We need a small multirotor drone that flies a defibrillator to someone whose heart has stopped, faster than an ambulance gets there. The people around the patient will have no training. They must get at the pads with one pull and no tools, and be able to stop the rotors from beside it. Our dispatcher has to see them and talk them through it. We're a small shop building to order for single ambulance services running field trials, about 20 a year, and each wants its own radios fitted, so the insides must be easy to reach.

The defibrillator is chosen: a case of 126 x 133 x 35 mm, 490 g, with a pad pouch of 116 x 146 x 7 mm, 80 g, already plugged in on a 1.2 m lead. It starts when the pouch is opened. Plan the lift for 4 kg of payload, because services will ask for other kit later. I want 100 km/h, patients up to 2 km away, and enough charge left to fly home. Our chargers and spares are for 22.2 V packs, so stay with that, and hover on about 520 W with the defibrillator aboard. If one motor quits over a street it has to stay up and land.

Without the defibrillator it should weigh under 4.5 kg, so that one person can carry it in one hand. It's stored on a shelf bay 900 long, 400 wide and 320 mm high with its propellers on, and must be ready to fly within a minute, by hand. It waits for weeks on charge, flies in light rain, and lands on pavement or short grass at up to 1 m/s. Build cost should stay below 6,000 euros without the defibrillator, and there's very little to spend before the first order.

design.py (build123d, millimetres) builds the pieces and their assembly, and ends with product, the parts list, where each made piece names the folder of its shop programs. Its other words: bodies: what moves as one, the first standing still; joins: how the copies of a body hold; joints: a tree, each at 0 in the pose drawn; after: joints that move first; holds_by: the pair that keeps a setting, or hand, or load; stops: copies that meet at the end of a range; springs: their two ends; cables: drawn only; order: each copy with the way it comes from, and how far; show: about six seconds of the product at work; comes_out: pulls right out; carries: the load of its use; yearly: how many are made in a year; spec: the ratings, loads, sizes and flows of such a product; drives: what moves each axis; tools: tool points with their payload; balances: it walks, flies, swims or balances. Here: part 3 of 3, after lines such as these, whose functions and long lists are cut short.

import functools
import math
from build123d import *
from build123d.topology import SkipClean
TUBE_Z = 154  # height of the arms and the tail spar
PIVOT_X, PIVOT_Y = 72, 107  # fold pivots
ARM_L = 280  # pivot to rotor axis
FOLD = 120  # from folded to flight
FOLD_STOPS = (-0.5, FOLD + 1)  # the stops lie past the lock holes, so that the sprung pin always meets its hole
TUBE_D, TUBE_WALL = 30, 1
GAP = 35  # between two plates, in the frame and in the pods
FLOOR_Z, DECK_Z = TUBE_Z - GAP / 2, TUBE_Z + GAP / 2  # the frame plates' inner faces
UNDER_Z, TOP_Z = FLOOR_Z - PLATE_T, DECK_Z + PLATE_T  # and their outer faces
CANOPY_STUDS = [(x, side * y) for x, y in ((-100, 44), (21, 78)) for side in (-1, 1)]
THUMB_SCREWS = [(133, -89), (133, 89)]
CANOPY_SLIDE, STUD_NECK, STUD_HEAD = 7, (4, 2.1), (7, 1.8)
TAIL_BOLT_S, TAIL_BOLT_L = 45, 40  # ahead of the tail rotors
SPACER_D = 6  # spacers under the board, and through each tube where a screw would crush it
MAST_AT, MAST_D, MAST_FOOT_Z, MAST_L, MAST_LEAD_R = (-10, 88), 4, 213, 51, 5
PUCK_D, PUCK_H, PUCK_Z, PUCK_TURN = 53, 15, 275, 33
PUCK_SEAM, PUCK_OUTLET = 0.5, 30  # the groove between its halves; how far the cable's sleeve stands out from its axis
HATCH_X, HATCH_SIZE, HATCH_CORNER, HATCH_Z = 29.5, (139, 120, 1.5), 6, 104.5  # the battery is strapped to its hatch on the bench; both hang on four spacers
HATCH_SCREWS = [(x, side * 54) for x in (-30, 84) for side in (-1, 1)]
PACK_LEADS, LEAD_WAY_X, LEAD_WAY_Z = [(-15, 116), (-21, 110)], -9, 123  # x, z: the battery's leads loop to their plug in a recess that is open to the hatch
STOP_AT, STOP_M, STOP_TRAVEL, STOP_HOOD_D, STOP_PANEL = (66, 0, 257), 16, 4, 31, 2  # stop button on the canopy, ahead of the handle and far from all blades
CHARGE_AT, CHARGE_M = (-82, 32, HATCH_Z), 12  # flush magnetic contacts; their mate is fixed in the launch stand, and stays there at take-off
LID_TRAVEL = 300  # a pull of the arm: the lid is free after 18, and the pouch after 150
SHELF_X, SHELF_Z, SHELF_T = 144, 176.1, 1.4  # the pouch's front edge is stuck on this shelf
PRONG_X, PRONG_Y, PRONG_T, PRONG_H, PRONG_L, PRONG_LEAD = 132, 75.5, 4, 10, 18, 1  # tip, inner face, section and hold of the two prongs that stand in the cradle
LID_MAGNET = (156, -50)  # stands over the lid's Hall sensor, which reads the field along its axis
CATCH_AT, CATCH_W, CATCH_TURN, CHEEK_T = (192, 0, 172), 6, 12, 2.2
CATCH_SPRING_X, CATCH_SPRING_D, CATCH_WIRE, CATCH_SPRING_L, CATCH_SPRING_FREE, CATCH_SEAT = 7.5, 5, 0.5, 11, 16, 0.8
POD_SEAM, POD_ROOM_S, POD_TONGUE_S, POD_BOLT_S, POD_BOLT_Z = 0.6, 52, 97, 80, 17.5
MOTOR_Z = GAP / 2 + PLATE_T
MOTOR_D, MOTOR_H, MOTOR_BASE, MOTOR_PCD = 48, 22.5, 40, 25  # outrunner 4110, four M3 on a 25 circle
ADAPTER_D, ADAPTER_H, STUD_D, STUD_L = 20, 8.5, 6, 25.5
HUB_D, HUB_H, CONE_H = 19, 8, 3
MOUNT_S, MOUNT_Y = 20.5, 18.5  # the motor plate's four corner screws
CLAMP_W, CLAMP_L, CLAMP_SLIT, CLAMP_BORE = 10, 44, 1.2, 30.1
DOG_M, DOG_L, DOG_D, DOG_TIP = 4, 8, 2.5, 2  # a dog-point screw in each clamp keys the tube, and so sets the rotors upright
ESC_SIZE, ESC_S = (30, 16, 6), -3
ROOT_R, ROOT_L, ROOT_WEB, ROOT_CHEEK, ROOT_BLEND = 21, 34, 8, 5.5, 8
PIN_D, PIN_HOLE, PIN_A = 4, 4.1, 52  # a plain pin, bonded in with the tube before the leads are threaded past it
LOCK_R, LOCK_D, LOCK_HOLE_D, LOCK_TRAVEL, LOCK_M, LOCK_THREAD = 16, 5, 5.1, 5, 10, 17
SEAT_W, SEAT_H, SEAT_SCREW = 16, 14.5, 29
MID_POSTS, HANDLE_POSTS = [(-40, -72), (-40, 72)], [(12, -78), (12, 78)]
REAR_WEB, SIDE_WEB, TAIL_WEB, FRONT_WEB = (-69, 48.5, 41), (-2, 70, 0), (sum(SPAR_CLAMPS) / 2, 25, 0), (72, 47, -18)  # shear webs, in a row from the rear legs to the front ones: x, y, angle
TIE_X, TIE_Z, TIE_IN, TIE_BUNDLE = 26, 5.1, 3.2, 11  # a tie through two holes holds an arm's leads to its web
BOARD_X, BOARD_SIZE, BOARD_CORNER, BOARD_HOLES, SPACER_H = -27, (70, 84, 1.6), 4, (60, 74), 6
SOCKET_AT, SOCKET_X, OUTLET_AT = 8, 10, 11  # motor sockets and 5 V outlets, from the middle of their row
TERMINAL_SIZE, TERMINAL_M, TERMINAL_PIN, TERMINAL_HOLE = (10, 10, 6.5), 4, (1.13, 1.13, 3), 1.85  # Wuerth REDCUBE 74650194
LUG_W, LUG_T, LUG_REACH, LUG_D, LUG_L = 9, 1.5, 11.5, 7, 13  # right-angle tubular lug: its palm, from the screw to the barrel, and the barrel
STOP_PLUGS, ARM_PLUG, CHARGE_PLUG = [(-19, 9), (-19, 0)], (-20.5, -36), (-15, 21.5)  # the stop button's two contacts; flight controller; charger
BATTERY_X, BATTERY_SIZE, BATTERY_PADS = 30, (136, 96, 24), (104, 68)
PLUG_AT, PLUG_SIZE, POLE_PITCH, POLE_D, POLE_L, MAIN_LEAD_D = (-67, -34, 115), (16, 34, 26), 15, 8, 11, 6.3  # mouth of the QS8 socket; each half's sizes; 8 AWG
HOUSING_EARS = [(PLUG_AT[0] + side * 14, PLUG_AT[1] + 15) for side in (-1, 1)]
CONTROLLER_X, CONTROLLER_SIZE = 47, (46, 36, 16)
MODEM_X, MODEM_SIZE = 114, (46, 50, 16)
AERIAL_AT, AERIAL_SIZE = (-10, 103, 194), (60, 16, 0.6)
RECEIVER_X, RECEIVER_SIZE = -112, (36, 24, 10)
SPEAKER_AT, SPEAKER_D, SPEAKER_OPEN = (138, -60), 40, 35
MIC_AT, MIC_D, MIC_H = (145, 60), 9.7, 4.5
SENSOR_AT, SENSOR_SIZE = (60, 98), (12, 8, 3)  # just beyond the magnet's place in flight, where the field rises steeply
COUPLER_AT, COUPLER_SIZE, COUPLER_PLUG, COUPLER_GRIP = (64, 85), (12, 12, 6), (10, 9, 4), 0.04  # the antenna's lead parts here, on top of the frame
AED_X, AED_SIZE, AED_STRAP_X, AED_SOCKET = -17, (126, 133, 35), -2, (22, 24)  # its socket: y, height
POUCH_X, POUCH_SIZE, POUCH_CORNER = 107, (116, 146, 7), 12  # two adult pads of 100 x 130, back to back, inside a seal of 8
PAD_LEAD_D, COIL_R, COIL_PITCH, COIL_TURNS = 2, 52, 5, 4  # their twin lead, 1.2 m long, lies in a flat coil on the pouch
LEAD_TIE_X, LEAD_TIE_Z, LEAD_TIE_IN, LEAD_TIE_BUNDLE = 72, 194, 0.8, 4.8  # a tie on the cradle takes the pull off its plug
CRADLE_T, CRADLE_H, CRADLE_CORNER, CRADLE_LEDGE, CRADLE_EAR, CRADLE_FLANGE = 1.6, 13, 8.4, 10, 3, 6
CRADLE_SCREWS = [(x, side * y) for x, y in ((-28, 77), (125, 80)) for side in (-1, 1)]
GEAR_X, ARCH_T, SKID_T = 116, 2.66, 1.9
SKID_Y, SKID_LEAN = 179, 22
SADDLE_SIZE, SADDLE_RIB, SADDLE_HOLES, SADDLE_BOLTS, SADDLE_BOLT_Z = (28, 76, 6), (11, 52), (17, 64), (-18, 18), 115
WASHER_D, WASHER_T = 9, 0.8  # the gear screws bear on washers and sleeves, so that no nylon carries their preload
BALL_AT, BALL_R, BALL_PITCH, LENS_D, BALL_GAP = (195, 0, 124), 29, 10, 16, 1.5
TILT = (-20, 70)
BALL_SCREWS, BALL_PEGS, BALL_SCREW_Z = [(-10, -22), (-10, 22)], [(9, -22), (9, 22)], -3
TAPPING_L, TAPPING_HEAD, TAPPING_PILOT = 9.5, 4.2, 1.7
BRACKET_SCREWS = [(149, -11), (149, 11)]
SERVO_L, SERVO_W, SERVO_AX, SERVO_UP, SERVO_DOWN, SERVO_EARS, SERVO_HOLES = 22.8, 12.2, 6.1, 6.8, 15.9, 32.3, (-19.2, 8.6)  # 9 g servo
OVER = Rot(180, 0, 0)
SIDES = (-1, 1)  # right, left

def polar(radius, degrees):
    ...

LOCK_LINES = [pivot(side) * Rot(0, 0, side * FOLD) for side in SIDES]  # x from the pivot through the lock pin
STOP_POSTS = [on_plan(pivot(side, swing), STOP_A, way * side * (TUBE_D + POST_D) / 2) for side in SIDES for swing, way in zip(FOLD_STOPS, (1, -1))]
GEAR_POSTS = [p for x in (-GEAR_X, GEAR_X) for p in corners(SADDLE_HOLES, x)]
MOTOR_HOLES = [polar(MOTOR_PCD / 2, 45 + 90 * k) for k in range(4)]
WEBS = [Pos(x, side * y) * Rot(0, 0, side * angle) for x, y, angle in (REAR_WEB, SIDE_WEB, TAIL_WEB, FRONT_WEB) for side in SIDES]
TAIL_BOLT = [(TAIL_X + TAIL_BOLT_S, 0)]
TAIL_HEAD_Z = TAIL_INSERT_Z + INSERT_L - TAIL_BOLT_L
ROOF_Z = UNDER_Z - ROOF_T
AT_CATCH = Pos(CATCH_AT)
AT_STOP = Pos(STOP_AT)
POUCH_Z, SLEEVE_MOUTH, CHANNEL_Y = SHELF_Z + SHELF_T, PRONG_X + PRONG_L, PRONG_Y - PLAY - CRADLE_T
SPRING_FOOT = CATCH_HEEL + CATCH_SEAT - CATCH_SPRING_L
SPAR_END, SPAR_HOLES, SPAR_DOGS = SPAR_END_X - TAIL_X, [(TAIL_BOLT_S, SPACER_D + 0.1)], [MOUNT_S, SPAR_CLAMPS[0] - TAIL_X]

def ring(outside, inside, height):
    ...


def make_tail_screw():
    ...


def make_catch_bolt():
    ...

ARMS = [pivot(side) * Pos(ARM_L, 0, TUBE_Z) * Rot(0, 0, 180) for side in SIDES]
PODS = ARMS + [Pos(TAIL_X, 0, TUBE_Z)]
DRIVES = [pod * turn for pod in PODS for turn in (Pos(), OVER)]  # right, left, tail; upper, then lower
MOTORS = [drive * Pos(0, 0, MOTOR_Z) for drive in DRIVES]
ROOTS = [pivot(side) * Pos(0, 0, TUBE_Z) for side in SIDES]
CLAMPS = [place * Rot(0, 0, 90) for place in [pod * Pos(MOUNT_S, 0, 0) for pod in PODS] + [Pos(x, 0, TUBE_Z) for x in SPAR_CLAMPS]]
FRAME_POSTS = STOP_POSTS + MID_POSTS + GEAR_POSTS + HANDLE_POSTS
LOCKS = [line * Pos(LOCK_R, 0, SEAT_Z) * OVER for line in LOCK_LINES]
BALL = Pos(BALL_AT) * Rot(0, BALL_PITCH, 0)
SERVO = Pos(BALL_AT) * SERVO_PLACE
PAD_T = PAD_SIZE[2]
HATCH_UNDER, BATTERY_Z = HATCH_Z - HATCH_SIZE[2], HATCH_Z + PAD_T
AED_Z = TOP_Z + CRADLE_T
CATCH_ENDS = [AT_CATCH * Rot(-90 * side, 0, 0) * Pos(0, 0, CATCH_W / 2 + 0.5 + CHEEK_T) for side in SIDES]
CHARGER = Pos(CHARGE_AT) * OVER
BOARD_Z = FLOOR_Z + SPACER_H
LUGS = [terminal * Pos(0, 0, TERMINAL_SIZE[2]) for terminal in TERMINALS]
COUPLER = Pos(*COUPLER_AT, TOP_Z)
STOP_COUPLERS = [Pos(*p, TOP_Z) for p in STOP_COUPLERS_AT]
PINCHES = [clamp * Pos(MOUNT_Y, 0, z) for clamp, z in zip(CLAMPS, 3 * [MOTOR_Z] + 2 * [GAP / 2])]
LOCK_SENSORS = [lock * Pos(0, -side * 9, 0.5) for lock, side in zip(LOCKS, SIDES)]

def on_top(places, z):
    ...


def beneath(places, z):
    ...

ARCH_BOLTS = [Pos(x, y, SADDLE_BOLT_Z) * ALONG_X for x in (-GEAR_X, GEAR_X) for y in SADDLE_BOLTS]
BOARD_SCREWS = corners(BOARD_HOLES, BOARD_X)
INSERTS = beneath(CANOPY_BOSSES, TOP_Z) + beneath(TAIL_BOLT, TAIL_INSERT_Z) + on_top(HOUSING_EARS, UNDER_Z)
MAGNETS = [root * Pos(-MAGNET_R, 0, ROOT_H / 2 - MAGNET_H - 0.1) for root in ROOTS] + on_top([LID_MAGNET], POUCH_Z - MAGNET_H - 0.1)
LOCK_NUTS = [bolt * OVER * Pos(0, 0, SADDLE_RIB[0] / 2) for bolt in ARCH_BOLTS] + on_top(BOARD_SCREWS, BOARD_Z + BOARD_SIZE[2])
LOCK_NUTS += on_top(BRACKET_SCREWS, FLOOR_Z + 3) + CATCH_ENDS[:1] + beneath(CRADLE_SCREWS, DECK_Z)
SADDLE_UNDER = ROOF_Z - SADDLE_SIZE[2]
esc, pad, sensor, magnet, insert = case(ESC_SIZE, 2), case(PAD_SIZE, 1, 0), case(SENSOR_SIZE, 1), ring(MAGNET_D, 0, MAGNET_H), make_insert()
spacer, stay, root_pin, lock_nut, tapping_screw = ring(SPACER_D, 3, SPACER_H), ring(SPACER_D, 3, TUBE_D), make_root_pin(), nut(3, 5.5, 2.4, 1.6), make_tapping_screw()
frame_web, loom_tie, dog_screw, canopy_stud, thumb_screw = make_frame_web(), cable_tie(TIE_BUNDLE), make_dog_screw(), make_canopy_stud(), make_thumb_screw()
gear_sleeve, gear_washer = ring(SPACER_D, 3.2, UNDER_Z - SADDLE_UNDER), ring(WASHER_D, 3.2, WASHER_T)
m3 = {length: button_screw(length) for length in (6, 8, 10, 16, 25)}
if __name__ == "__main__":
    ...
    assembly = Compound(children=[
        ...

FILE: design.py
        *[clamp * Rot(0, -90, 0) * Pos(0, 0, CLAMP_L / 2 - 0.5) * dog_screw for clamp in CLAMPS[:4]],  # Dog screw
        *[place * magnet for place in MAGNETS],  # Magnet
        *[place * insert for place in INSERTS],  # Insert
        *[place * spacer for place in on_top(BOARD_SCREWS, FLOOR_Z)],  # Board spacer
        *[drive * Pos(x, y, GAP / 2) * OVER * m3[6] for drive in DRIVES for x, y in MOTOR_HOLES],  # Motor screw
        *[drive * Pos(-MOUNT_S, side * MOUNT_Y, MOTOR_Z) * m3[8] for drive in DRIVES for side in SIDES],  # Pod screw
        *[clamp * Pos(side * MOUNT_Y, 0, -MOTOR_Z) * OVER * m3[8] for clamp in CLAMPS for side in SIDES],  # Base screw
        *[clamp * Pos(-MOUNT_Y, 0, MOTOR_Z) * m3[8] for clamp in CLAMPS],  # Top screw
        *[place * m3[25] for place in PINCHES],  # Pinch screw
        *[place * m3[8] for place in beneath(STOP_POSTS + MID_POSTS + HANDLE_POSTS, UNDER_Z) + on_top(FRAME_POSTS, TOP_Z) + on_top(HATCH_SCREWS, FLOOR_Z)],  # Frame screw
        *[line * Pos(SEAT_SCREW, 0, FLOOR_Z) * m3[10] for line in LOCK_LINES],  # Seat screw
        *[place * m3[10] for place in on_top(CRADLE_SCREWS, TOP_Z + CRADLE_EAR)],  # Cradle screw
        *[place * canopy_stud for place in beneath(CANOPY_STUDS, TOP_Z)],  # Canopy stud
        *[place * thumb_screw for place in beneath(THUMB_SCREWS, DECK_Z)],  # Thumb screw
        *[place * m3[6] for place in on_top(HOUSING_EARS, FLOOR_Z)],  # Housing screw
        *[place * stay for place in on_top(HATCH_SCREWS, HATCH_Z)],  # Hatch spacer
        *[place * m3[8] for place in beneath(HATCH_SCREWS, HATCH_UNDER)],  # Hatch screw
        *[place * gear_sleeve for place in beneath(GEAR_POSTS, UNDER_Z)],  # Gear sleeve
        *[place * gear_washer for place in beneath(GEAR_POSTS, SADDLE_UNDER)],  # Gear washer
        *[place * m3[16] for place in beneath(GEAR_POSTS, SADDLE_UNDER - WASHER_T)],  # Gear screw
        *[bolt * Pos(0, 0, SADDLE_RIB[0] / 2) * m3[16] for bolt in ARCH_BOLTS],  # Arch bolt
        *[place * m3[16] for place in beneath(BOARD_SCREWS, UNDER_Z)],  # Board screw
        *[place * m3[10] for place in beneath(BRACKET_SCREWS, UNDER_Z)],  # Bracket screw
        *[place * lock_nut for place in LOCK_NUTS],  # Lock nut
        CATCH_ENDS[1] * make_catch_bolt(),  # Catch bolt-1
        *[arm * Pos(POD_BOLT_S, 0, -TUBE_D / 2) * stay for arm in ARMS],  # Neck spacer
        *[drive * Pos(POD_BOLT_S, 0, POD_BOLT_Z) * m3[8] for drive in DRIVES[:4]],  # Neck screw
        PODS[2] * Pos(TAIL_BOLT_S, 0, -TUBE_D / 2) * ring(SPACER_D, 3.2, TUBE_D),  # Tail spacer-1
        beneath(TAIL_BOLT, TAIL_HEAD_Z)[0] * make_tail_screw(),  # Tail screw-1
        *[SERVO * Pos(x, 0, 2.5) * tapping_screw for x in SERVO_HOLES],  # Servo screw
        *[BALL * place * tapping_screw for place in beneath(BALL_SCREWS, BALL_SCREW_Z)],  # Camera screw
    ])


def named(piece, *numbers):
    return [f"{piece}-{n}" for n in numbers]


def span(piece, first, last):
    return named(piece, *range(first, last + 1))


def xyz(place, *point):
    return [round(v, 3) for v in (place * Pos(point or (0, 0, 0))).position]


def way(place, *direction):
    return [round(v, 6) for v in (place * Pos(direction)).position - place.position]


def made(folder, material, finish, **more):
    return {"folder": folder, "material": material, "finish": finish, **more}


def bought(name, finish, material, grams, **more):
    return {"bought": name, "finish": finish, "material": material, "grams": grams, **more}


def thread(male, d, pitch, start, end):
    return {"male": male, "d": d, "pitch": pitch, "from": list(start), "to": list(end)}


def screws(length, *names):
    return {name: {"bought": f"ISO7380 M3x{length}", "finish": "blackened steel"} for name in names}


# ---- Wiring
# 22.2 V: battery (6S, 5 Ah, 175 A) > QS8-S anti-spark plug, female on the battery and pulled from outside (110 A, 300 A for seconds) > 8 AWG leads
#   > lugs on the screw terminals of the power board; 23 A in hover, 70 A at 100 km/h, 132 A for seconds.
#   On the board each drive has a MOSFET switch, a 30 A fuse and an XT30 socket. They feed the six 40 A speed controllers, 22 A each at most,
#   by 14 AWG pairs inside the tubes; each controller has a signal lead from the flight controller, and drives the motor on the other plate of its pod:
#   the three phase leads then bend wide, clear of the bell, to the bullet sockets in its end.
# Stop: two channels side by side hold the six MOSFETs on, each through one contact of the stop button, with a lead and a plug of its own.
#   The button opens both and cuts the drives, with no controller's help; one broken lead or loose plug cuts nothing.
#   A latch on the board feeds both channels. The flight controller's arming pulse sets it and a stop drops it, so releasing the button starts nothing.
# Arming: only while the flight controller reads both stop contacts closed, the lid shut, both arms out and both lock pins home.
#   In the air these inputs only warn the operator. The remote cut-off is a command from the receiver to the flight controller.
# 5 V, 2 A (first regulator, backed by the second through a diode; three-pin plug, with the battery's voltage): flight controller, and from its
#   current-limited ports receiver, antenna (through the coupler on the frame) and the lid, fold and lock sensors.
# 5 V, 2 A (second regulator; two-pin plug): modem with two aerials, and from its fused ports camera, servo, microphone and loudspeaker.
#   A serial lead joins modem and flight controller.
# Standby: a 25.2 V 2 A charger in the launch stand > magnetic breakaway contacts > fuse and diode on the board, which keeps those contacts dead
#   > battery, which balances itself; it also feeds the 5 W of the avionics.
# The defibrillator has its own battery and feeds only its pads, by a twin lead of 1.2 m that pays out from its coil.
ROTORS = [f"{pod} {level} rotor" for pod in ("right", "left", "tail") for level in ("upper", "lower")]
CARRIERS = ["right arm", "left arm", "frame"]
WORLD, LEAD_D = Pos(), 3.2
PHASE_Z, PHASE_BOW = 1.8, -32.5  # the phase leads leave the motor just over its plate, and turn this far out in the pod
PHASE_LANES = [(-3.4, -9, -5.5), (0, -1.8, 0), (3.4, 5, 5.5)]  # each one's place at the motor, between the other motor's leads, and at the controller
RED, BLACK, YELLOW = "#8e1f1f rubber", "black rubber", "#b5a82a rubber"


def run(body, place, *points):
    """Points (x, y, z, dx, dy, dz) of a cable's way, given in a place's own coordinates."""
    return [[body, xyz(place, *p[:3]), way(place, *Vector(p[3:]).normalized())] for p in points]


def cable(d, finish, *runs):
    return {"d": d, "finish": finish, "through": [point for part in runs for point in part]}


def fixed(d, finish, *points):
    return cable(d, finish, run("frame", WORLD, *points))


def drive_cables(k):
    pod, level = k // 2, 1 - 2 * (k % 2)
    body, side, esc_z, esc_end = CARRIERS[pod], (SIDES + (0,))[pod], GAP / 2 - PAD_T - ESC_SIZE[2] / 2, ESC_S - ESC_SIZE[0] / 2
    lead_z, plug_z, signal_z = MOTOR_Z + PHASE_Z, BOARD_Z + BOARD_SIZE[2] + 2.6, FLOOR_Z + PAD_T + CONTROLLER_SIZE[2] / 2
    out = [cable(LEAD_D, BLACK, run(body, DRIVES[k], (-13.8, start, lead_z, -1, 0, 0), (-17, start, lead_z, -1, 0, 0), (PHASE_BOW, middle, 2, 0, 0, -1),
                                    (esc_end - 2, end, -esc_z, 1, 0, 0), (esc_end, end, -esc_z, 1, 0, 0))) for start, middle, end in PHASE_LANES]
    for d, finish, t, z, lane in ((LEAD_D, RED, 6.3, 2.2, 0), (LEAD_D, BLACK, -6.3, 2.2, 1), (1.4, YELLOW, 5.5, 6, 2)):
        t, z = t * (side or 1), level * z
        inside = run(body, PODS[pod], (ESC_S + ESC_SIZE[0] / 2, t, level * (esc_z - 2 + (lane == 2) * 2) - level * 0.4, 1, 0, -0.25 * level), (58, t, z, 1, 0, 0))
        if not side:
            inside += run(body, PODS[pod], (SPAR_END - 12, t, z, 1, 0, 0))
            if lane < 2:
                end = [(BOARD_X - BOARD_SIZE[0] / 2 + 1, level * SOCKET_AT + (2.5 if lane == 0 else -2.5), plug_z, 1, 0, -0.2)]
            else:
                end = [(-55, level * 5, TUBE_Z + 8, 1, 0, 0), (-10, level * 5, TUBE_Z + 8, 1, 0, 0), (CONTROLLER_X - CONTROLLER_SIZE[0] / 2 + 3, level * 5, signal_z, 1, 0, 0)]
            out.append(cable(d, finish, inside, run("frame", WORLD, *end)))
            continue
        inside += run(body, PODS[pod], (ARM_L - ROOT_L, t, z, 1, 0, 0))
        x, z = PIVOT_X - 12 + 3.8 * (1 if lane == 0 or lane == 2 else -1), TUBE_Z + z
        bight = (0, -4, 3)[lane]  # a slack loop outside the front web, of which the unfolding arm takes 33 mm
        loop = [(x + 2, side * (PIVOT_Y - 20), z, 0.75, -side, 0), (81 + bight, side * (66 + 1.5 * (lane == 1)), z, 0, -side, 0), (66, side * (52.8 + 3.5 * (lane == 1)), z, -1, 0, 0)]
        if lane < 2:
            socket_x, y = BOARD_X + SOCKET_X + level * SOCKET_AT + side * (2.5 if lane == 0 else -2.5), side * (SIDE_WEB[1] - 6.1 + 3.5 * lane)
            loop += [(SIDE_WEB[0] + TIE_X + 8, y, z, -1, 0, 0), (socket_x + 20, y, z, -1, 0, 0), (socket_x, side * (BOARD_SIZE[1] / 2 - 1), plug_z, 0, -side, 0)]
        else:
            loop += [(42, side * 61, z, -1, 0, 0), (33, side * 50, z, 0, -side, 0), (CONTROLLER_X + 3 * level, side * (CONTROLLER_SIZE[1] / 2 - 3), signal_z, 0, -side, 0)]
        out.append(cable(d, finish, inside, run("frame", WORLD, *loop)))
    return out


def battery_leads(pole):
    """From the pack to its plug, and from the socket up to its lug; pole 0 is plus."""
    (px, py, pz), length, (x, pack_z) = PLUG_AT, PLUG_SIZE[2], PACK_LEADS[pole]
    finish, z, reach = (RED, BLACK)[pole], pz + POLE_PITCH * (0.5 - pole), (-118, -96)[pole]
    r = (x - px) / 2
    loop = [(x, -BATTERY_SIZE[1] / 2, pack_z, 0, -1, 0), (x, reach + r, pack_z, 0, -1, 0), (x - r, reach, (2 * pack_z + z) / 3, -1, 0, 0), (px, reach + r, z, 0, 1, 0)]
    return [fixed(MAIN_LEAD_D, finish, *loop, (px, py - length, z, 0, 1, 0)),
            cable(MAIN_LEAD_D, finish, run("frame", WORLD, (px, py + length, z, 0, 1, 0), *[(-54, 21, 114, 0.6, 1, -0.1)] * (pole == 0)), run("frame", LUGS[pole], (LUG_REACH, 0, LUG_T - LUG_L, 0, 0, 1)))]


def on_board(plug):
    """A lead's end in an upright socket of the power board."""
    return BOARD_X + plug[0], plug[1], BOARD_Z + BOARD_SIZE[2] + 3, 0, 0, -1


def side_cables(side, lock_sensor):
    """Fold sensor, lock sensor, and the coaxial lead of a modem aerial. They pass between the posts of the front legs."""
    (x, y, z), length = AERIAL_AT, AERIAL_SIZE[0]
    return [fixed(1.6, BLACK, (SENSOR_AT[0] + SENSOR_SIZE[0] / 2, side * SENSOR_AT[1], TOP_Z + 1.5, 1, -0.2 * side, 0.1), (94, side * 91, 177, 1, -0.4 * side, 0), (110, side * 82, 171, 0.6, -side, -0.9),
                  (GEAR_X, side * 56, 161, 0, -side, 0), (GEAR_X, side * 26, 161, 0, -side, 0), (100, side * 4, 160, -1, 0, 0), (FC_FRONT, side * 4, FC_Z, -1, 0, 0)),
            cable(1.6, BLACK, run("frame", lock_sensor, (0, -side * 2.5, 2.5, 0, -side, 0)),
                  run("frame", WORLD, (102, side * 78, 135, 0, -side, 1), (GEAR_X - 2.5, side * 40, 157, 0, -side, 0), (GEAR_X - 2.5, side * 26, 157, 0, -side, 0), (98, side * 8, 157, -1, 0, 0), (FC_FRONT, side * 8, FC_Z, -1, 0, 0))),
            fixed(1.2, BLACK, (x + length / 2, side * (y - 0.6), z, 1, -0.2 * side, 0), (66, side * 84, 186, 1, -0.1 * side, -0.2), (94, side * 79, 173, 1, -0.3 * side, -1.2),
                  (GEAR_X, side * 46, 149, 0, -side, -0.3), (GEAR_X, side * (MODEM_SIZE[1] / 2 - 3), FC_Z, 0, -side, 0))]


def pad_lead(core):
    """One of the two cores: from the defibrillator's socket in a slack bend to the tie, and on into the coil, whose inner end enters the pouch."""
    x, y, z, tie_y, top = AED_X + AED_SIZE[0] / 2, AED_SOCKET[0], AED_Z + AED_SOCKET[1], CHANNEL_Y - PAD_LEAD_D / 2, POUCH_Z + POUCH_SIZE[2]
    way_out = [(x - 2, y, z, 1, 0, 0), (x + 12, y + 14, z, 0, 1, 0), (x + 12, tie_y - 12, LEAD_TIE_Z, 0, 1, 0), (LEAD_TIE_X - 2, tie_y, LEAD_TIE_Z, 1, 0, 0), (LEAD_TIE_X + 4, tie_y, LEAD_TIE_Z, 1, 0, 0)]
    rise = (core - 0.5) * PAD_LEAD_D
    coil = [(*polar(COIL_R - COIL_PITCH * k / 6, 90 - 60 * k), top + PAD_LEAD_D + rise, *polar(1, -60 * k), 0) for k in range(6 * COIL_TURNS + 1)]
    return cable(PAD_LEAD_D, "white rubber", run("frame", Pos(0, 0, rise), *way_out), run("lid", Pos(POUCH_X, 0), *coil, (20 - 3 * core, 10, top + 0.5, 0, -1, -0.3)))


def stop_lead(n):
    """From one contact of the stop button, past the defibrillator's side, to its own plug behind it; and on from there to the board. Two cores."""
    side, coupler = (1, -1)[n], STOP_COUPLERS[n]
    way_back = [(58, side * 30, 214, -0.5, side, -0.1), (34, side * 64, 213, -0.7, side * 0.6, -0.2), (21, side * 70.4, 207, -1, side * 0.1, -0.3), (-60, side * 71, 198, -1, 0, -0.1),
                (-86, side * 57, 191, -0.5, -side, -0.2), (-91, side * 42, 188, -0.1, -side, -0.1), (-106, side * 33, 184, -1, -side * 0.2, -0.3), (-122, side * 30, 179, -1, 0, -0.3), (-128, side * 25, 177, 0, -side, 0)]
    way_down = [(-91, side * 12, 177, 0.6, -side, 0), (-82, side * 6, 174.3, 0.6, 0, -1), (-66, (9, -2)[n], 165, 1, 0, -0.2), on_board(STOP_PLUGS[n])]
    return [cable(2, BLACK, run("frame", AT_STOP, (4.4 - 8.8 * n, side * 6.65, -34, 0, 0, -1)), run("frame", WORLD, *way_back),
                  run("frame", coupler, (-(COUPLER_SIZE[0] + COUPLER_PLUG[0]) / 2, 0, COUPLER_SIZE[2] / 2, 1, 0, 0))),
            cable(2, BLACK, run("frame", coupler, (COUPLER_SIZE[0] / 2, 0, COUPLER_SIZE[2] / 2, 1, 0, 0)), run("frame", WORLD, *way_down))]


FC_Z = FLOOR_Z + PAD_T + CONTROLLER_SIZE[2] / 2
FC_REAR, FC_FRONT, FC_SIDE = CONTROLLER_X - CONTROLLER_SIZE[0] / 2 + 3, CONTROLLER_X + CONTROLLER_SIZE[0] / 2 - 3, CONTROLLER_SIZE[1] / 2 - 3
MODEM_REAR, MODEM_FRONT = MODEM_X - MODEM_SIZE[0] / 2 + 3, MODEM_X + MODEM_SIZE[0] / 2 - 3
BOARD_FRONT = (BOARD_X + BOARD_SIZE[0] / 2 - 1, BOARD_Z + BOARD_SIZE[2] + 2.5)
MAST = Pos(MAST_AT) * Rot(0, 0, PUCK_TURN)
RECEIVER_FRONT = (RECEIVER_X + RECEIVER_SIZE[0] / 2 - 3, TOP_Z + PAD_T + RECEIVER_SIZE[2] / 2)
CABLES = [c for k in range(6) for c in drive_cables(k)] + battery_leads(0) + battery_leads(1) + [c for side, at in zip(SIDES, LOCK_SENSORS) for c in side_cables(side, at)] + [
    fixed(2, RED, (BOARD_FRONT[0], -OUTLET_AT, BOARD_FRONT[1], 1, 0, 0), (FC_REAR, -OUTLET_AT, FC_Z, 1, 0, 0)),  # 5 V and the battery's voltage to the flight controller, three cores
    fixed(2, RED, (BOARD_FRONT[0], OUTLET_AT, BOARD_FRONT[1], 1, 0, 0), (28, 26, 160, 1, 0, 0), (62, 26, 164, 1, 0, 0), (MODEM_REAR, 14, FC_Z, 1, 0, 0)),  # 5 V to the modem, two cores
    fixed(2, BLACK, (FC_FRONT, 0, FC_Z, 1, 0, 0), (MODEM_REAR, 0, FC_Z, 1, 0, 0)),  # serial link
    fixed(2, BLACK, (RECEIVER_FRONT[0], 2, RECEIVER_FRONT[1], 1, 0, 0), (-82, 2, 174.3, 0.6, 0, -1), (-70, 2, 166, 1, 0, 0), (-5, 2, 166, 1, 0, 0), (FC_REAR, 0, FC_Z, 1, 0, 0)),  # receiver
    *stop_lead(0), *stop_lead(1),
    fixed(1.6, BLACK, (CONTROLLER_X - 10, -FC_SIDE, FC_Z, 0, -1, 0), (18, -35, 157, -1, 0, 0), (-36, -36, 158, -1, 0, 0), on_board(ARM_PLUG)),  # arming pulse, and the state of both stop contacts, three cores
    fixed(1.6, BLACK, (LID_MAGNET[0], LID_MAGNET[1] + SENSOR_SIZE[1] / 2, DECK_Z - 1.5, 0, 1, -0.1), (132, -12, 165, -1, 0, 0), (98, -12, 164, -1, 0, 0), (FC_FRONT, -12, FC_Z, -1, 0, 0)),  # lid sensor, three cores
    cable(2.4, RED, run("frame", CHARGER, (3, 0, -19, 0, 0, -1)), run("frame", WORLD, (-76, 27, 137, 0, -0.2, 1), (-58, 24, 163, 1, -0.1, 0), on_board(CHARGE_PLUG))),  # charger, two cores
    cable(3, "#2b2a20 rubber", run("frame", MAST, (PUCK_OUTLET, 0, PUCK_Z - 2.5, 1, 0, -1), (30, 0, 257, -0.8, 0, -1), (14, 0, 245, -1, 0, -0.9), (MAST_LEAD_R, 0, 228, 0, 0, -1), (MAST_LEAD_R, 0, 206, 0, 0, -1)),
          run("frame", WORLD, (-22, 93, 189, -1, 0, 0), (-43, 93, 187, -1, 0, 0), (-55, 88, 198, 0, -0.5, 1), (-43, 81, 209, 1, -0.2, 0), (-6, 84, 196, 1, 0.1, -0.4), (24, 86, 182, 1, 0, -0.4)),
          run("frame", COUPLER, (-(COUPLER_SIZE[0] + COUPLER_PLUG[0]) / 2, 0, COUPLER_SIZE[2] / 2, 1, 0, 0))),  # antenna and compass; the loop lets the canopy lie beside while it is plugged in
    cable(3, BLACK, run("frame", COUPLER, (COUPLER_SIZE[0] / 2, 0, COUPLER_SIZE[2] / 2, 1, 0, 0)),
          run("frame", WORLD, (90, 85, 177, 1, 0, -0.1), (105, 78, 170, 1, -1, -0.7), (GEAR_X, 48, 166, 0, -1, 0), (GEAR_X, 28, 166, 0, -1, 0), (100, 12, 164, -1, 0, -0.1), (FC_FRONT, 12, FC_Z, -1, 0, 0))),  # and on from the coupler
    fixed(1.6, BLACK, (SPEAKER_AT[0], SPEAKER_AT[1] + 12, FLOOR_Z + 3.5, 0, 0, 1), (146, -32, 149, 0.4, 1, 0), (MODEM_FRONT, -17, FC_Z, -1, 0, 0)),
    fixed(1.6, BLACK, (*MIC_AT, FLOOR_Z + MIC_H, 0, 0, 1), (148, 34, 149, 0, -1, 0), (MODEM_FRONT, 17, FC_Z, -1, 0, 0)),
    cable(1.3, RED, run("frame", SERVO, (SERVO_AX, 0, -11.9, 1, 0, 0), (11, -5, -11.5, 0, -1, 0), (0, -10.5, -10, -1, 0, 0.2), (-20, -9.5, -7, -1, 0.2, 0.2), (-31, -4, -6.6, -1, 0, 0)),
          run("frame", WORLD, (152, -6, 148, -1, 0, 0), (MODEM_FRONT, -6, FC_Z, -1, 0, 0))),  # servo
    cable(1.3, BLACK, run("camera", BALL, (17.5, 4, 5, -0.5, 0, 1)),
          run("frame", SERVO, (7, -21, 3, -1, -0.4, 0), (0, -22.5, -3, 0, 0, -1), (4.5, -18, -8.5, 0.7, 1, 0), (7, -12.5, -2.5, 0, 0, 1), (1, -12.5, 3, -1, 0, 0), (-21, -8, 1.6, -1, 0.6, 0), (-31, -3, 1.6, -1, 0, 0)),
          run("frame", WORLD, (152, 5, 148, -1, 0, 0), (MODEM_FRONT, 5, FC_Z, -1, 0, 0))),  # camera, with a slack bight over the servo, of which the full tilt takes 14 mm
    pad_lead(0), pad_lead(1),
]


# ---- Order of assembly

ABOVE, BELOW, AHEAD, BEHIND = [0, 0, 1], [0, 0, -1], [1, 0, 0], [-1, 0, 0]


def put(copies, direction=None, travel=40):
    step = {"put": [copies] if isinstance(copies, str) else copies}
    return {**step, "from": direction, "travel": travel} if direction else step


def group(name, *steps):
    return {"group": name, "steps": list(steps)}


def motor_parts(n):
    return [f"Motor base-{n}", f"Motor stator-{n}", *named("Motor bearing", 2 * n - 1, 2 * n)]


def drive_module(n):
    outward, inward = (ABOVE, BELOW) if n % 2 else (BELOW, ABOVE)
    return group(f"drive {n}", put(f"Motor plate-{n}"), put(motor_parts(n) + [f"Motor bell-{n}"], outward), put(span("Motor screw", 4 * n - 3, 4 * n), inward, 20),
                 put(f"Foam tape-{n}", inward, 20), put(f"Speed controller-{n}", inward, 20))


def boom_steps(p, tube_copy):
    pair = (2 * p - 1, 2 * p)
    return [drive_module(2 * p), drive_module(2 * p - 1), put(f"@drive {2 * p}"), put(named("Post", *pair) + [f"Tube clamp-{p}"], ABOVE),
            put(named("Pod screw", 4 * p - 1, 4 * p) + named("Base screw", *pair), BELOW), put(tube_copy, way(PODS[p - 1], 1, 0, 0)), put(f"Dog screw-{p}", way(PODS[p - 1], 0, -1, 0), 15),
            put(f"@drive {2 * p - 1}", ABOVE), put(named("Pod screw", 4 * p - 3, 4 * p - 2) + [f"Top screw-{p}", f"Pinch screw-{p}"], ABOVE, 60)]


def arm_steps(p):
    """An arm is built aside, and slid between the closed plates, which hold it while its pivot screw goes in."""
    tube_group = group(f"tube {p}", put(f"Arm root-{p}"), put([f"Bush-{2 * p - 1}", f"Magnet-{p}"], ABOVE, 15), put(f"Bush-{2 * p}", BELOW, 15),
                       put(f"Arm tube-{p}", way(ARMS[p - 1], -1, 0, 0), 50), put([f"Root pin-{p}", f"Neck spacer-{p}"], ABOVE))
    arm = group(CARRIERS[p - 1], tube_group, *boom_steps(p, f"@tube {p}"),
                put(f"Pod half-{2 * p}", BELOW, 90), put(f"Neck screw-{2 * p}", BELOW), put(f"Pod half-{2 * p - 1}", ABOVE, 90), put(f"Neck screw-{2 * p - 1}", ABOVE))
    return [arm, put(f"@{CARRIERS[p - 1]}", way(ARMS[p - 1], 0, SIDES[p - 1], 0), 70),
            group(f"pivot {p}", put(f"Pivot screw-{p}"), put(f"Shim-{p}", BELOW, 60)), put(f"@pivot {p}", ABOVE, 70), put([f"Lock body-{p}", f"Lock pin-{p}", f"Lock sensor-{p}"], BELOW)]


LID_COPIES = ["Lid-1", "Catch spring-1", "Catch bolt-1", "Lock nut-11", "Magnet-3", "Pad pouch-1"]
CATCH_COPIES = ["Catch-1", "Pull tab-1"]

# The cables go in with the units that they join, and each tie and strap is drawn tight only when what it holds lies in it
ORDER = [
    put("Lower plate-1"), put(span("Hinge seat", 1, 2), BELOW), put(span("Seat screw", 1, 2), ABOVE),
    group("socket", put("Socket housing-1"), put(span("Insert", 8, 9), ABOVE, 15), put("Battery socket-1", [0, -1, 0])),
    put("@socket", BELOW), put(span("Housing screw", 1, 2), ABOVE), put(span("Hatch spacer", 1, 4), BELOW), put(span("Frame screw", 25, 28), ABOVE),
    put(span("Post", 7, 12) + span("Post", 21, 22) + span("Tube clamp", 4, 5), ABOVE), put(span("Frame screw", 1, 8) + span("Base screw", 7, 10), BELOW),
    put(span("Frame web", 1, len(WEBS)), ABOVE), {"put": span("Loom tie", 1, 2), "in_place": "tied"},
    put(span("Board screw", 1, 4), BELOW), put(span("Board spacer", 1, 4), ABOVE), group("board", put("Power board-1"), put(span("Board terminal", 1, 2), ABOVE, 15)),
    put("@board", ABOVE), put(span("Lock nut", 5, 8), ABOVE), put(span("Battery lug", 1, 2), ABOVE), put(span("Terminal screw", 1, 2), ABOVE),
    group("camera", put("Camera bracket-1"), put(["Servo case-1", "Servo horn-1"], [0, 1, 0]), put(span("Servo screw", 1, 2), [0, 1, 0], 20),
          put("Ball bottom-1", way(BALL, 0, 0, -1)), put("Camera-1", way(BALL, 0, 0, 1)), put("Ball top-1", way(BALL, 0, 0, 1)), put(span("Camera screw", 1, 2), way(BALL, 0, 0, -1))),
    put("@camera", ABOVE, 70), put(span("Bracket screw", 1, 2), BELOW), put(span("Lock nut", 9, 10), ABOVE),
    put(span("Foam tape", 7, 12), ABOVE), put(["Flight controller-1", "Modem-1", "Loudspeaker-1", "Microphone-1"], ABOVE),
    group("deck", put("Upper plate-1"), put(span("Post", 13, 20) + ["Lid sensor-1"], BELOW), put(span("Frame screw", 15, 22), ABOVE),
          put("Cradle-1", ABOVE), put(span("Cradle screw", 1, 4), ABOVE), put(span("Lock nut", 12, 15), BELOW)),
    put("@deck", ABOVE, 60), put(span("Frame screw", 9, 14) + span("Frame screw", 23, 24) + span("Top screw", 4, 5), ABOVE),
    group("tail", group("spar", put("Tail spar-1"), put("Tail spacer-1", ABOVE)), *boom_steps(3, "@spar")), put("@tail", BEHIND, 100),
    put("Dog screw-4", [0, -1, 0]), put(span("Pinch screw", 4, 5), ABOVE),
    *arm_steps(1), *arm_steps(2),
    put(["Foam tape-13", "Antenna socket-1", *span("Stop socket", 1, 2), *span("Fold sensor", 1, 2)], ABOVE), put("Receiver-1", ABOVE), *[put(f"Modem aerial-{n}", [0, -side, 0], 15) for n, side in enumerate(SIDES, 1)],
    group("lower shell", put("Belly-1"), put("Charge socket-1", BELOW), put("Charge nut-1", ABOVE), put("Tail cover-1", BEHIND)),
    put("@lower shell", BELOW, 90), group("fairing", put("Tail fairing-1"), put("Insert-7", BELOW)), put("@fairing", ABOVE, 90), put("Tail screw-1", BELOW, 60),
    put(span("Lower propeller", 1, 3), BELOW), put(named("Propeller washer", 2, 4, 6), BELOW), put(named("Propeller nut", 2, 4, 6), BELOW),
    *[step for n in (1, 2) for step in (
        group(f"legs {n}", put(f"Gear saddle-{n}"), put(f"Leg arch-{n}", BELOW), put(span("Arch bolt", 2 * n - 1, 2 * n), AHEAD), put(span("Lock nut", 2 * n - 1, 2 * n), BEHIND)),
        put(f"@legs {n}", BELOW, 60),
        *[step for k in range(4 * n - 3, 4 * n + 1) for step in (
            group(f"gear screw {k}", put(f"Gear screw-{k}"), put(f"Gear washer-{k}", ABOVE, 20), put(f"Gear sleeve-{k}", ABOVE, 20)), put(f"@gear screw {k}", BELOW))])],
    *[put(f"Skid-{n}", [0, side * math.sin(math.radians(SKID_LEAN)), -math.cos(math.radians(SKID_LEAN))]) for n, side in enumerate(SIDES, 1)],
    # The stop and charger leads are now plugged in through the board's window, and the drives are tried with the canopy's stop button on its plugs, before the defibrillator covers it
    {"put": ["Defibrillator strap-1"], "in_place": "threaded"}, put("Defibrillator-1", ABOVE),
    # The lid with its pouch lies beside the frame, and the canopy stands tipped up by its tail, while their leads are plugged in
    {"put": ["Lead tie-1"], "in_place": "tied"}, put(["Antenna plug-1", *span("Stop plug", 1, 2)], BEHIND, 8),
    group("canopy", put("Canopy-1"), put(span("Insert", 1, 6), BELOW), put(span("Canopy stud", 1, 4), BELOW),
          put(["Stop body-1", "Stop head-1"], ABOVE), put("Stop nut-1", BELOW), put("Stop contacts-1", BELOW, 20),
          put("Mast foot-1", ABOVE), put("Mast-1", ABOVE), put("Mast head-1", ABOVE), put("Antenna-1", ABOVE)),
    {"put": ["@canopy"], "path": [[CANOPY_SLIDE, 0, 0], [0, 0, 120]]},
    {"put": span("Thumb screw", 1, 2), "path": [[0, 0, -9], [80, 0, 0]]},
    group("nose", put("Lid-1"), put("Magnet-3", ABOVE, 15), {"put": ["Catch spring-1"], "path": [[0, 0, 7], [-6, 0, 0], [0, 0, 4], [-24, 0, 0], [0, 0, 40]]}, {"put": ["Catch-1"], "path": [[0, 0, 1], [-25, 0, 0], [0, 0, 40]]},
          {"put": ["Catch bolt-1"], "path": [[0, 17, 0], [0, 0, -4], [-60, 0, 0]]}, {"put": ["Lock nut-11"], "path": [[0, -6, 0], [0, 0, -4], [-60, 0, 0]]}, put("Pull tab-1", AHEAD),
          {"put": ["Pad pouch-1"], "path": [[0, 0, 0.5], [-60, 0, 0]]}),
    put("@nose", AHEAD, 200),
    group("battery", put("Battery hatch-1"), put(span("Foam tape", 14, 17), ABOVE), put("Battery-1", ABOVE), {"put": span("Battery strap", 1, 2), "in_place": "threaded"}),
    put("@battery", BELOW), put(span("Hatch screw", 1, 4), BELOW),

    put(span("Upper propeller", 1, 3), ABOVE), put(named("Propeller washer", 1, 3, 5), ABOVE), put(named("Propeller nut", 1, 3, 5), ABOVE), put("Battery plug-1", [0, -1, 0], 60),
]


def arm_copies(p):
    pair, four = (2 * p - 1, 2 * p), (4 * p - 3, 4 * p)
    return ([f"{piece}-{p}" for piece in ("Arm tube", "Arm root", "Root pin", "Magnet", "Tube clamp", "Top screw", "Pinch screw", "Dog screw", "Neck spacer")]
            + [c for piece in ("Pod half", "Motor plate", "Post", "Bush", "Speed controller", "Foam tape", "Base screw", "Neck screw") for c in named(piece, *pair)]
            + span("Pod screw", *four) + span("Motor screw", 8 * p - 7, 8 * p) + motor_parts(pair[0]) + motor_parts(pair[1]))


PAINT, CARBON, ALLOY = "#dcd926 paint", "#1f2022 plastic", "aluminium 6061-T6"
MOTOR = "brushless outrunner motor 4110, 400 KV, 22.2 V 550 W, with left-hand M6 propeller adapter"  # each rotor turns clockwise seen from its nut, so its drag tightens the nut
PLUNGER = "index plunger M10x1, pin 5, travel 5, no rest position, with clip-on position sensor, 5 V"
STOP_BUTTON = "emergency stop button 16 mm, 30 mm head, twist release, 2 NC, IP65 with panel seal"
CHARGE_SOCKET = "magnetic breakaway panel socket M12, two flush contacts, 30 V 5 A, parts at 4 N, with nut"
SERVO_NAME = "micro servo 9 g, 5 V, 0.15 N m, with short horn"
LOCKS_PULLED = {"right lock": LOCK_TRAVEL, "left lock": LOCK_TRAVEL}
UNFOLDED = {"right fold": FOLD, "left fold": FOLD}

product = {
    "name": "Medical defibrillator delivery quadcopter",
    "yearly": 20,
    "pieces": {
        "Canopy": made("canopy", "PA12", PAINT),
        "Belly": made("belly", "PA12", PAINT, inside="black paint"),
        "Tail fairing": made("tail_fairing", "PA12", PAINT),
        "Tail cover": made("tail_cover", "PA12", PAINT),
        "Lid": made("lid", "PA12", PAINT),
        "Mast foot": made("mast_foot", "PA12", PAINT),
        "Pod half": made("pod_half", "PA12", PAINT),
        "Pull tab": made("pull_tab", "fabric", "#0d8a4c fabric"),
        "Catch": made("catch", "PA12", "black plastic"),
        "Catch spring": made("catch_spring", "stainless steel 304", "stainless steel"),
        "Socket housing": made("socket_housing", "PA12", "black plastic"),
        "Cradle": made("cradle", "PA12", "black plastic"),
        "Gear saddle": made("saddle", "PA12", "black plastic"),
        "Camera bracket": made("camera_bracket", "PA12", "black plastic"),
        "Ball top": made("ball_top", "PA12", "black plastic"),
        "Ball bottom": made("ball_bottom", "PA12", "black plastic"),
        "Mast head": made("mast_head", "PA12", "#e6e6b8 plastic"),
        "Lower plate": made("lower_plate", "phenolic laminate", CARBON),
        "Upper plate": made("upper_plate", "phenolic laminate", CARBON),
        "Frame web": made("frame_web", "phenolic laminate", CARBON),
        "Motor plate": made("motor_plate", "phenolic laminate", CARBON),
        "Battery hatch": made("hatch", "phenolic laminate", CARBON),
        "Leg arch": made("arch", "aluminium 7075-T6", "black anodised"),
        "Skid": made("skid", "aluminium 7075-T6", "dark grey anodised"),
        "Arm tube": made("arm_tube", "phenolic laminate", CARBON),
        "Tail spar": made("tail_spar", "phenolic laminate", CARBON),
        "Mast": made("mast", "aluminium 7075-T6", "black anodised"),
        "Arm root": made("arm_root", ALLOY, "black anodised"),
        "Hinge seat": made("hinge_seat", ALLOY, "black anodised"),
        "Tube clamp": made("tube_clamp", ALLOY, "black anodised"),
        "Post": made("post", ALLOY, "black anodised"),
        "Power board": made("power_board", "FR4", "green"),
        "Motor base": bought(MOTOR, "black anodised", "aluminium 7075", 15, threads=[thread(False, 3, 0.5, (x, y, 0), (x, y, 4.2)) for x, y in MOTOR_HOLES]),
        "Motor stator": bought(MOTOR, "copper", "copper on silicon steel", 72),
        "Motor bearing": bought(MOTOR, "steel", "bearing steel", 1),
        "Motor bell": bought(MOTOR, "black anodised", "aluminium and steel", 62, threads=[thread(True, STUD_D, 1, (0, 0, MOTOR_H + ADAPTER_H + HUB_H), (0, 0, MOTOR_H + ADAPTER_H + STUD_L))]),
        "Upper propeller": bought("carbon propeller 15 x 5.5 inch, clockwise, bore 6", CARBON, "carbon fibre and epoxy", 24),
        "Lower propeller": bought("carbon propeller 15 x 5.5 inch, anticlockwise, bore 6", CARBON, "carbon fibre and epoxy", 24),
        "Propeller washer": bought("propeller cone washer 6 x 18 x 3", "black anodised", "aluminium", 1.6),
        "Propeller nut": bought("nylon-insert lock nut M6, left-hand, ISO 10511", "blackened steel", "steel", 2.4, threads=[thread(False, STUD_D, 1, (0, 0, 0), (0, 0, 7))]),
        "Speed controller": bought("brushless speed controller 40 A, 6S, sleeved, with XT30 plug", "black plastic", "circuit board", 12),
        "Foam tape": bought("double-sided foam tape pad 24 x 11 x 2", "dark grey foam", "foam", 0.2),
        "Flight controller": bought("splash-proof flight controller 5 V with gyroscopes, accelerometers and barometer, 8 outputs, current-limited ports", "#c0281e plastic", "cased circuit board", 30),
        "Modem": bought("splash-proof 4G video and voice modem 5 V with 1 W audio amplifier and fused servo port", "dark grey plastic", "cased circuit board", 48),
        "Modem aerial": bought("self-adhesive flexible LTE aerial 60 x 16, 700 to 2700 MHz, with coaxial lead", "black plastic", "polyimide and copper", 1.2),
        "Receiver": bought("radio receiver 2.4 GHz, 5 V, with two wire aerials", "black plastic", "cased circuit board", 14),
        "Battery": bought("lithium polymer pack 6S 22.2 V 5 Ah 35 C, with protection and balancing board, thermistor and 8 AWG leads", "#24448c plastic", "lithium polymer", 720),
        "Battery socket": bought("QS8-S anti-spark connector, male half with shrouded pins, 110 A, 300 A peak", "black plastic", "nylon and brass", 18),
        "Battery plug": bought("QS8-S anti-spark connector, female half with sunk contacts, 110 A, 300 A peak", "black plastic", "nylon and brass", 18),
        "Board terminal": bought("solder-in screw terminal M4, 10 x 10, 85 A", "tin", "tinned brass", 4.5, threads=[thread(False, TERMINAL_M, 0.7, (0, 0, 1), (0, 0, TERMINAL_SIZE[2]))]),
        "Battery lug": bought("right-angle tubular cable lug for 8 AWG, M4, with shrink sleeve", "tin", "tinned copper", 3.5),
        "Terminal screw": {"bought": f"ISO7380 M{TERMINAL_M}x6", "finish": "zinc steel"},
        "Charge socket": bought(CHARGE_SOCKET, "black plastic", "nylon and brass", 4, threads=[thread(True, CHARGE_M, 1, (0, 0, -1), (0, 0, -14))]),
        "Charge nut": bought(CHARGE_SOCKET, "nickel", "brass", 1.2, threads=[thread(False, CHARGE_M, 1, (0, 0, 0), (0, 0, 2.5))]),
        **{name: bought("cable tie 2.5 x 100, nylon, 80 N", "black plastic", "pa66", 0.3, flexible=True) for name in ("Loom tie", "Lead tie")},
        "Battery strap": bought("hook-and-loop strap 16 x 300", "black fabric", "fabric", 5, flexible=True),
        "Defibrillator": bought("pocket fully automatic external defibrillator, sealed, with its own battery, starts when its pouch is opened", "#d8452b plastic", "cased unit", 490),
        "Defibrillator strap": bought("hook-and-loop strap 16 x 400", "black fabric", "fabric", 6, flexible=True),
        "Pad pouch": bought("two adult defibrillation pads 100 x 130 in a sealed foil pouch with a self-adhesive strip, with 1.2 m lead outside", "white plastic", "foil and gel", 80),
        "Loudspeaker": bought("splash-proof loudspeaker 40 mm, 8 ohm, 2 W, with lead", "zinc steel", "zinc steel", 11),
        "Microphone": bought("electret microphone 9.7 mm, with screened lead", "aluminium", "aluminium", 0.6),
        "Stop body": bought(STOP_BUTTON, "black plastic", "pa6", 5, threads=[thread(True, STOP_M, 1, (0, 0, -1), (0, 0, -9.5))]),
        "Stop head": bought(STOP_BUTTON, "#c0281e plastic", "pa6", 6),
        "Stop nut": bought(STOP_BUTTON, "black plastic", "pa6", 1.5, threads=[thread(False, STOP_M, 1, (0, 0, -STOP_PANEL), (0, 0, -STOP_PANEL - 4))]),
        "Stop contacts": bought(STOP_BUTTON, "black plastic", "pa6 and brass", 5),
        **{name: bought("linear Hall sensor in a flat case 12 x 8 x 3, 5 V, with lead", "black plastic", "cased chip", 1) for name in ("Lid sensor", "Fold sensor")},
        "Antenna": bought("satellite antenna puck with compass, 5 V", "white plastic", "cased circuit board", 27),
        "Antenna socket": bought("friction-lock inline socket, 6 poles, 1.25 pitch, with lead", "white plastic", "nylon and brass", 1),
        "Antenna plug": bought("friction-lock plug, 6 poles, 1.25 pitch", "white plastic", "nylon and brass", 0.4),
        "Stop socket": bought("friction-lock inline socket, 2 poles, 2.5 pitch, with lead", "white plastic", "nylon and brass", 1),
        "Stop plug": bought("friction-lock plug, 2 poles, 2.5 pitch", "white plastic", "nylon and brass", 0.4),
        "Camera": bought("video camera module 14 x 14, 5 V, with lens", "black plastic", "cased circuit board", 4),
        "Servo case": bought(SERVO_NAME, "#24448c plastic", "pa6, glass-filled", 8.3),
        "Servo horn": bought(SERVO_NAME, "white plastic", "pom", 1),
        "Bush": bought("flanged plain bush 8 x 10 x 5.5, flange 15, plastic", "dark grey plastic", "filled pa6 with solid lubricant", 0.37),
        "Pivot screw": bought("shoulder screw 8 x 40, M6, ISO 7379, 12.9", "blackened steel", "alloy steel 12.9", 23, threads=[thread(True, 6, 1, (0, 0, -2.6), (0, 0, -11))]),
        "Shim": bought("shim ring 8 x 14 x 1, DIN 988", "steel", "steel", 0.8),
        "Lock body": bought(PLUNGER, "zinc steel", "zinc steel", 10, threads=[thread(True, LOCK_M, 1, (0, 0, -1), (0, 0, -LOCK_THREAD))]),
        "Lock pin": bought(PLUNGER, "black", "steel pin, blackened, with a pa6 knob", 10),
        "Lock sensor": bought(PLUNGER, "black plastic", "cased chip", 1),
        "Root pin": {"bought": f"ISO2338 {PIN_D}x{TUBE_D}"},
        "Dog screw": bought("set screw with dog point M4 x 8, ISO 4028", "blackened steel", "steel", 0.5, threads=[thread(True, DOG_M, 0.7, (0, 0, 0), (0, 0, DOG_TIP - DOG_L))]),
        "Canopy stud": bought("slotted pan head screw with shoulder M3, shoulder 4 x 2, DIN 923", "steel", "steel", 0.9, threads=[thread(True, 3, 0.5, (0, 0, 0), (0, 0, -4.5))]),
        "Thumb screw": bought("knurled thumb screw M3 x 6, with collar, head 12 x 7.5", "zinc steel", "steel", 3.5, threads=[thread(True, 3, 0.5, (0, 0, 0), (0, 0, -6))]),
        "Gear sleeve": bought("aluminium round spacer M3 x 8, plain, outside 6", "aluminium", "aluminium", 0.44),
        "Gear washer": bought("large washer M3, 3.2 x 9 x 0.8, ISO 7093", "blackened steel", "steel", 0.35),
        "Magnet": {"bought": "MAGNET 8x3"},
        "Insert": {"bought": "INSERT M3x4"},
        "Board spacer": bought("aluminium round spacer M3 x 6, threaded, outside 6", "aluminium", "aluminium", 0.35, threads=[thread(False, 3, 0.5, (0, 0, 0), (0, 0, SPACER_H))]),
        "Lock nut": {"bought": "ISO10511 M3"},
        **{name: bought("aluminium round spacer M3 x 30, threaded, outside 6", "aluminium", "aluminium", 1.82, threads=[thread(False, 3, 0.5, (0, 0, 0), (0, 0, TUBE_D))]) for name in ("Neck spacer", "Hatch spacer")},
        "Tail spacer": bought("aluminium round spacer M3 x 30, plain, outside 6", "aluminium", "aluminium", 1.64),
        **{name: {"bought": f"TAPPING 2.2x{TAPPING_L}"} for name in ("Servo screw", "Camera screw")},
        # Screws that go into metal without a lock nut get medium thread locker.
        **screws(6, "Motor screw", "Housing screw"),
        **screws(8, "Pod screw", "Base screw", "Top screw", "Frame screw", "Neck screw", "Hatch screw"),
        **screws(10, "Seat screw", "Cradle screw", "Bracket screw"),
        **screws(16, "Gear screw", "Arch bolt", "Board screw"),
        **screws(25, "Pinch screw"),
        "Catch bolt": {"bought": "ISO4017 M3x16", "finish": "blackened steel"},
        "Tail screw": {"bought": f"ISO4762 M3x{TAIL_BOLT_L}", "finish": "blackened steel"},
    },
    "bodies": {
        "frame": ["Lower plate-1"],
        "right arm": arm_copies(1),
        "left arm": arm_copies(2),
        **{name: [f"Motor bell-{k + 1}", f"{('Upper', 'Lower')[k % 2]} propeller-{k // 2 + 1}", f"Propeller washer-{k + 1}", f"Propeller nut-{k + 1}"] for k, name in enumerate(ROTORS)},
        "right lock pin": ["Lock pin-1"],
        "left lock pin": ["Lock pin-2"],
        "lid": LID_COPIES,
        "catch": CATCH_COPIES,
        "stop head": ["Stop head-1"],
        "camera": ["Ball top-1", "Ball bottom-1", "Camera-1", "Servo horn-1", *span("Camera screw", 1, 2)],
    },
    "joins": [
        ["Tail cover-1", "Belly-1", "glue"], ["Pull tab-1", "Catch-1", "glue"], ["Magnet-3", "Lid-1", "glue"],
        ["Mast foot-1", "Canopy-1", "glue"], ["Mast-1", "Mast foot-1", "glue"], ["Mast head-1", "Mast-1", "glue"], ["Antenna-1", "Mast head-1", "glue"],
        ["Camera-1", "Ball bottom-1", "glue"], ["Battery socket-1", "Socket housing-1", "glue"], ["Battery plug-1", "Battery socket-1", "press"],
        *[[copy, "Power board-1", "solder"] for copy in span("Board terminal", 1, 2)], ["Antenna plug-1", "Antenna socket-1", "press"], *[[f"Stop plug-{n}", f"Stop socket-{n}", "press"] for n in (1, 2)], ["Lead tie-1", "Cradle-1", "tie"],
        *[[web, plate, "glue"] for web in span("Frame web", 1, len(WEBS)) for plate in ("Lower plate-1", "Upper plate-1")],
        *[[f"Loom tie-{n}", f"Frame web-{n + 2}", "tie"] for n in (1, 2)], *[[copy, "Cradle-1", "glue"] for copy in span("Modem aerial", 1, 2)],
        *[[f"Neck spacer-{p}", f"Arm tube-{p}", "glue"] for p in (1, 2)], ["Tail spacer-1", "Tail spar-1", "glue"],
        *[[skid, arch, "glue"] for skid in span("Skid", 1, 2) for arch in span("Leg arch", 1, 2)],
        *[[f"Arm root-{p}", copy, how] for p in (1, 2) for copy, how in ((f"Arm tube-{p}", "glue"), (f"Root pin-{p}", "glue"), (f"Magnet-{p}", "glue"), (f"Bush-{2 * p - 1}", "press"), (f"Bush-{2 * p}", "press"))],
        *[[f"Tube clamp-{n}", tube_copy, "clamp"] for n, tube_copy in enumerate(["Arm tube-1", "Arm tube-2"] + 3 * ["Tail spar-1"], 1)],
        *[[f"Insert-{n}", host, "press"] for n, host in enumerate(6 * ["Canopy-1"] + ["Tail fairing-1"] + 2 * ["Socket housing-1"], 1)],  # melted in with a hot tip
        *[[f"Foam tape-{n}", f"{piece}-{n}", "glue"] for n in range(1, 7) for piece in ("Motor plate", "Speed controller")],
        *[[f"Foam tape-{n}", plate, "glue"] for n, plate in enumerate(6 * ["Lower plate-1"] + ["Upper plate-1"] + 4 * ["Battery hatch-1"], 7)],
        *[[f"Foam tape-{n}", unit, "glue"] for n, unit in enumerate(4 * ["Flight controller-1"] + 2 * ["Modem-1"] + ["Receiver-1"], 7)],
        *[[copy, "Lower plate-1", "glue"] for copy in ("Loudspeaker-1", "Microphone-1")],
        *[[copy, "Upper plate-1", "glue"] for copy in span("Fold sensor", 1, 2) + span("Stop socket", 1, 2) + ["Lid sensor-1", "Antenna socket-1"]],
        *[[copy, "Battery-1", "tie"] for copy in span("Battery strap", 1, 2)],  # all three straps close by hook and loop
        ["Defibrillator strap-1", "Defibrillator-1", "tie"], ["Pad pouch-1", "Lid-1", "glue"],  # the pouch by its self-adhesive strip
    ],
    "joints": [
        *[{"name": f"{name} lock", "type": "slide", "on": "frame", "moves": f"{name} lock pin", "at": xyz(lock), "axis": BELOW, "range": [0, LOCK_TRAVEL]} for name, lock in zip(("right", "left"), LOCKS)],
        *[{"name": f"{name} fold", "type": "hinge", "on": "frame", "moves": f"{name} arm", "at": xyz(root), "axis": [0, 0, -side], "range": list(FOLD_STOPS),
           "after": {f"{name} lock": LOCK_TRAVEL}, "holds_by": [f"Lock pin-{n}", f"Arm root-{n}"]} for n, (name, side, root) in enumerate(zip(("right", "left"), SIDES, ROOTS), 1)],
        *[{"name": name, "type": "hinge", "on": CARRIERS[k // 2], "moves": name, "at": xyz(MOTORS[k]), "axis": ABOVE if k % 2 else BELOW, "after": UNFOLDED} for k, name in enumerate(ROTORS)],
        {"name": "lid", "type": "slide", "on": "frame", "moves": "lid", "at": [PRONG_X, 0, SHELF_Z], "axis": AHEAD, "range": [0, LID_TRAVEL], "comes_out": True, "after": {"catch": CATCH_TURN}, "holds_by": ["Catch-1", "Cradle-1"]},
        {"name": "catch", "type": "hinge", "on": "lid", "moves": "catch", "at": list(CATCH_AT), "axis": [0, 1, 0], "range": [0, CATCH_TURN]},
        {"name": "stop", "type": "slide", "on": "frame", "moves": "stop head", "at": list(STOP_AT), "axis": way(AT_STOP, 0, 0, -1), "range": [0, STOP_TRAVEL]},
        {"name": "camera tilt", "type": "hinge", "on": "frame", "moves": "camera", "at": list(BALL_AT), "axis": [0, 1, 0], "range": list(TILT)},
    ],
    "stops": [
        *[{"joint": f"{name} fold", "at": at, "between": [f"Arm root-{n}", f"Post-{5 + 2 * n + (at > 0)}"]} for n, name in enumerate(("right", "left"), 1) for at in FOLD_STOPS],
        {"joint": "lid", "at": 0, "between": ["Lid-1", "Cradle-1"]},
        *[{"joint": "catch", "at": at, "between": ["Catch-1", "Lid-1"]} for at in (0, CATCH_TURN)],
    ],
    "springs": [{"copy": "Catch spring-1", "from": ["lid", xyz(AT_CATCH, CATCH_SPRING_X, 0, SPRING_FOOT)], "to": ["catch", xyz(AT_CATCH, CATCH_SPRING_X, 0, SPRING_FOOT + CATCH_SPRING_L)]}],
    "drives": [
        *[{"joint": name, "by": [f"Motor base-{n}", f"Motor bell-{n}"], "rated": 0.36, "peak": 0.52, "speed": 45000} for n, name in enumerate(ROTORS, 1)],  # 7500 rpm in fast flight; 4500 on the spot
        {"joint": "camera tilt", "by": ["Servo case-1", "Servo horn-1"], "rated": 0.05, "peak": 0.15, "speed": 500},
    ],
    "tools": [{"on": "Cradle-1", "at": [AED_X, 0, AED_Z], "payload_kg": 4}],
    "balances": True,
    "carries": [{"on": ["Cradle-1"], "newtons": 40}],
    "cables": CABLES,
    "order": ORDER,
    "show": [
        {"move": LOCKS_PULLED, "seconds": 0.3},
        {"move": UNFOLDED, "seconds": 1.5},
        {"move": {name: 0 for name in LOCKS_PULLED}, "seconds": 0.3},
        {"move": {**{name: 1800 for name in ROTORS}, "camera tilt": 60}, "seconds": 2.5, "steady": True},
        {"move": {"catch": CATCH_TURN}, "seconds": 0.3},
        {"move": {"lid": LID_TRAVEL, "camera tilt": -15}, "seconds": 1.3},
    ],
    "spec": {
        "grams": 4000,
        "volts": 22.2,
        "watts": 520,  # in hover
        "loads": [
            {"on": "Canopy-1", "newtons": 235, "way": ABOVE, "at": [-45, 0, 248]},  # three times the loaded weight, on the handle
            *[{"on": f"Tube clamp-{n}", "newtons": 52, "way": ABOVE, "at": xyz(pod, MOUNT_S, 0, 0)} for n, pod in enumerate(PODS, 1)],  # a pod's full thrust, 42 N, and a gust
            *[{"on": f"Gear saddle-{n}", "newtons": 730, "way": BELOW, "at": [x, 0, ROOF_Z]} for n, x in enumerate((-GEAR_X, GEAR_X), 1)],  # a landing at 1 m/s
        ],
    },
}
